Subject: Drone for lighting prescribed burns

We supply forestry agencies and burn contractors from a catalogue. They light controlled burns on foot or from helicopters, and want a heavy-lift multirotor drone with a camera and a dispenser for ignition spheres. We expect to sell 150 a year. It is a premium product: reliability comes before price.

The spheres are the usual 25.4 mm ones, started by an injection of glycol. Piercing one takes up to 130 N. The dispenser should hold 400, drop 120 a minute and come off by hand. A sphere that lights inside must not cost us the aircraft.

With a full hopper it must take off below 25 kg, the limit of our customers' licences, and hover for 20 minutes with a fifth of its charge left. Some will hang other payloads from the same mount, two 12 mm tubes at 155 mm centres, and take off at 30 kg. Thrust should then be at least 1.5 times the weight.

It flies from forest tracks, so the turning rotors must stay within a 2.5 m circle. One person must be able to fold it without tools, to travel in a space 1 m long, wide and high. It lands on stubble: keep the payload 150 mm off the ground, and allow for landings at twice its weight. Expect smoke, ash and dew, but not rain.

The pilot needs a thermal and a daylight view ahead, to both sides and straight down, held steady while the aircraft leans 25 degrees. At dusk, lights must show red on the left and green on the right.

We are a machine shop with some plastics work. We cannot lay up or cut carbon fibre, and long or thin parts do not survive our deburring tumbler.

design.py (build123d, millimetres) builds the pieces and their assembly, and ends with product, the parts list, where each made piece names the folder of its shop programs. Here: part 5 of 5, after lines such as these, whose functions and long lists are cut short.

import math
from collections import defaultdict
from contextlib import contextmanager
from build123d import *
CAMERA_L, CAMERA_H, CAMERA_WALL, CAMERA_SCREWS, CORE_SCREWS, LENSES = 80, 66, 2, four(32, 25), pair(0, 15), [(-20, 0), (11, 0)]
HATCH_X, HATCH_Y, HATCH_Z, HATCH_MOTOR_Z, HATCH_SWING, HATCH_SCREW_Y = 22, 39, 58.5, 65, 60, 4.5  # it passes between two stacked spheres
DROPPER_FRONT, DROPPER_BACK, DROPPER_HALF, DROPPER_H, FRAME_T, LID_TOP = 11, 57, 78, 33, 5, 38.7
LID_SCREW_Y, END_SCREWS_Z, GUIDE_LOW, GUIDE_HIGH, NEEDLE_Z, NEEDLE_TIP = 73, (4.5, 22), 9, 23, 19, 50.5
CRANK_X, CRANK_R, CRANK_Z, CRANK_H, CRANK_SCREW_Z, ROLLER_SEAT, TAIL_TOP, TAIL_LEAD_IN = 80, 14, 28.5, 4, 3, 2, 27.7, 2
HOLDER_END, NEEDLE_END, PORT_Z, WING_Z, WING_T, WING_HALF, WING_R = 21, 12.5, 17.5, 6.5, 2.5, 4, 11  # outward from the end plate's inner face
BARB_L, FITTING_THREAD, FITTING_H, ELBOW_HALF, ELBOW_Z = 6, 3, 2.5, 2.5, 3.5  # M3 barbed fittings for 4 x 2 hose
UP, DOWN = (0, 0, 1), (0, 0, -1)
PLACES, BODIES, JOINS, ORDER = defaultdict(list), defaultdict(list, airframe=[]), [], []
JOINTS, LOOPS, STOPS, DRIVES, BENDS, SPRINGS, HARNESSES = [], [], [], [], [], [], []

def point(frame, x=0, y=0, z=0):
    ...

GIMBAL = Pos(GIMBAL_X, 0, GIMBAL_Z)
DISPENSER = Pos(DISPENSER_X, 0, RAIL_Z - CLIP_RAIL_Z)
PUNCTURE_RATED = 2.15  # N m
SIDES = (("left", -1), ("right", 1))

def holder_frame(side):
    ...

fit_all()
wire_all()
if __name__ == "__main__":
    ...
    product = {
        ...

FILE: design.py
        "bends": BENDS,
        "springs": SPRINGS,
        "drives": DRIVES,
        "order": ORDER,
        "harnesses": HARNESSES,
        "balances": True,
        "tools": [{"on": "Trough-1", "at": point(DISPENSER, 100, 0, 240), "payload_kg": 2.37}, {"on": "Camera shell-1", "at": point(GIMBAL, -CAMERA_L / 2), "payload_kg": 0}],
        "carries": [{"on": ["Trough-1"], "newtons": 24}],  # 450 spheres and the glycol
        "show": [{"move": {**{f"rotor {n}": turns * (360 if n % 2 else -360) for n in (1, 2, 3, 4)}, "agitator": -120 * turns, "crank": 120 * turns,
                           "left pump": 120 * turns, "right pump": 120 * turns, **look}, "seconds": 2, "steady": True}
                 for turns, look in ((3, {"pan": 70, "tilt": -50, "roll": 25}), (6, {"pan": -70, "tilt": -95, "roll": -25}),
                                     (9, {"pan": 0, "tilt": 0, "roll": 0, "left hatch": HATCH_SWING, "right hatch": HATCH_SWING}))],
        "spec": {"grams": 22420, "volts": 44.4,  # 20.5 kg with packs and camera, and 1.92 kg of empty dispenser
                 "loads": [{"on": "Motor plate-1", "newtons": 145, "way": UP}],
                 "work": [{"drive": "crank", "by": "motor", "out": "shuttle", "travel": 2 * CRANK_R, "newtons": 130, "rated": 1000 * PUNCTURE_RATED}],
                 "flows": [{"of": "ethylene glycol", "bar": 1, "in": point(holder_frame(side), WING_HALF + FITTING_H + BARB_L - 1, 0, PORT_Z),
                            "out": point(holder_frame(side), 0, 0, NEEDLE_TIP + 6 - DROPPER_HALF), "bore": 1} for _, side in SIDES]},
    }
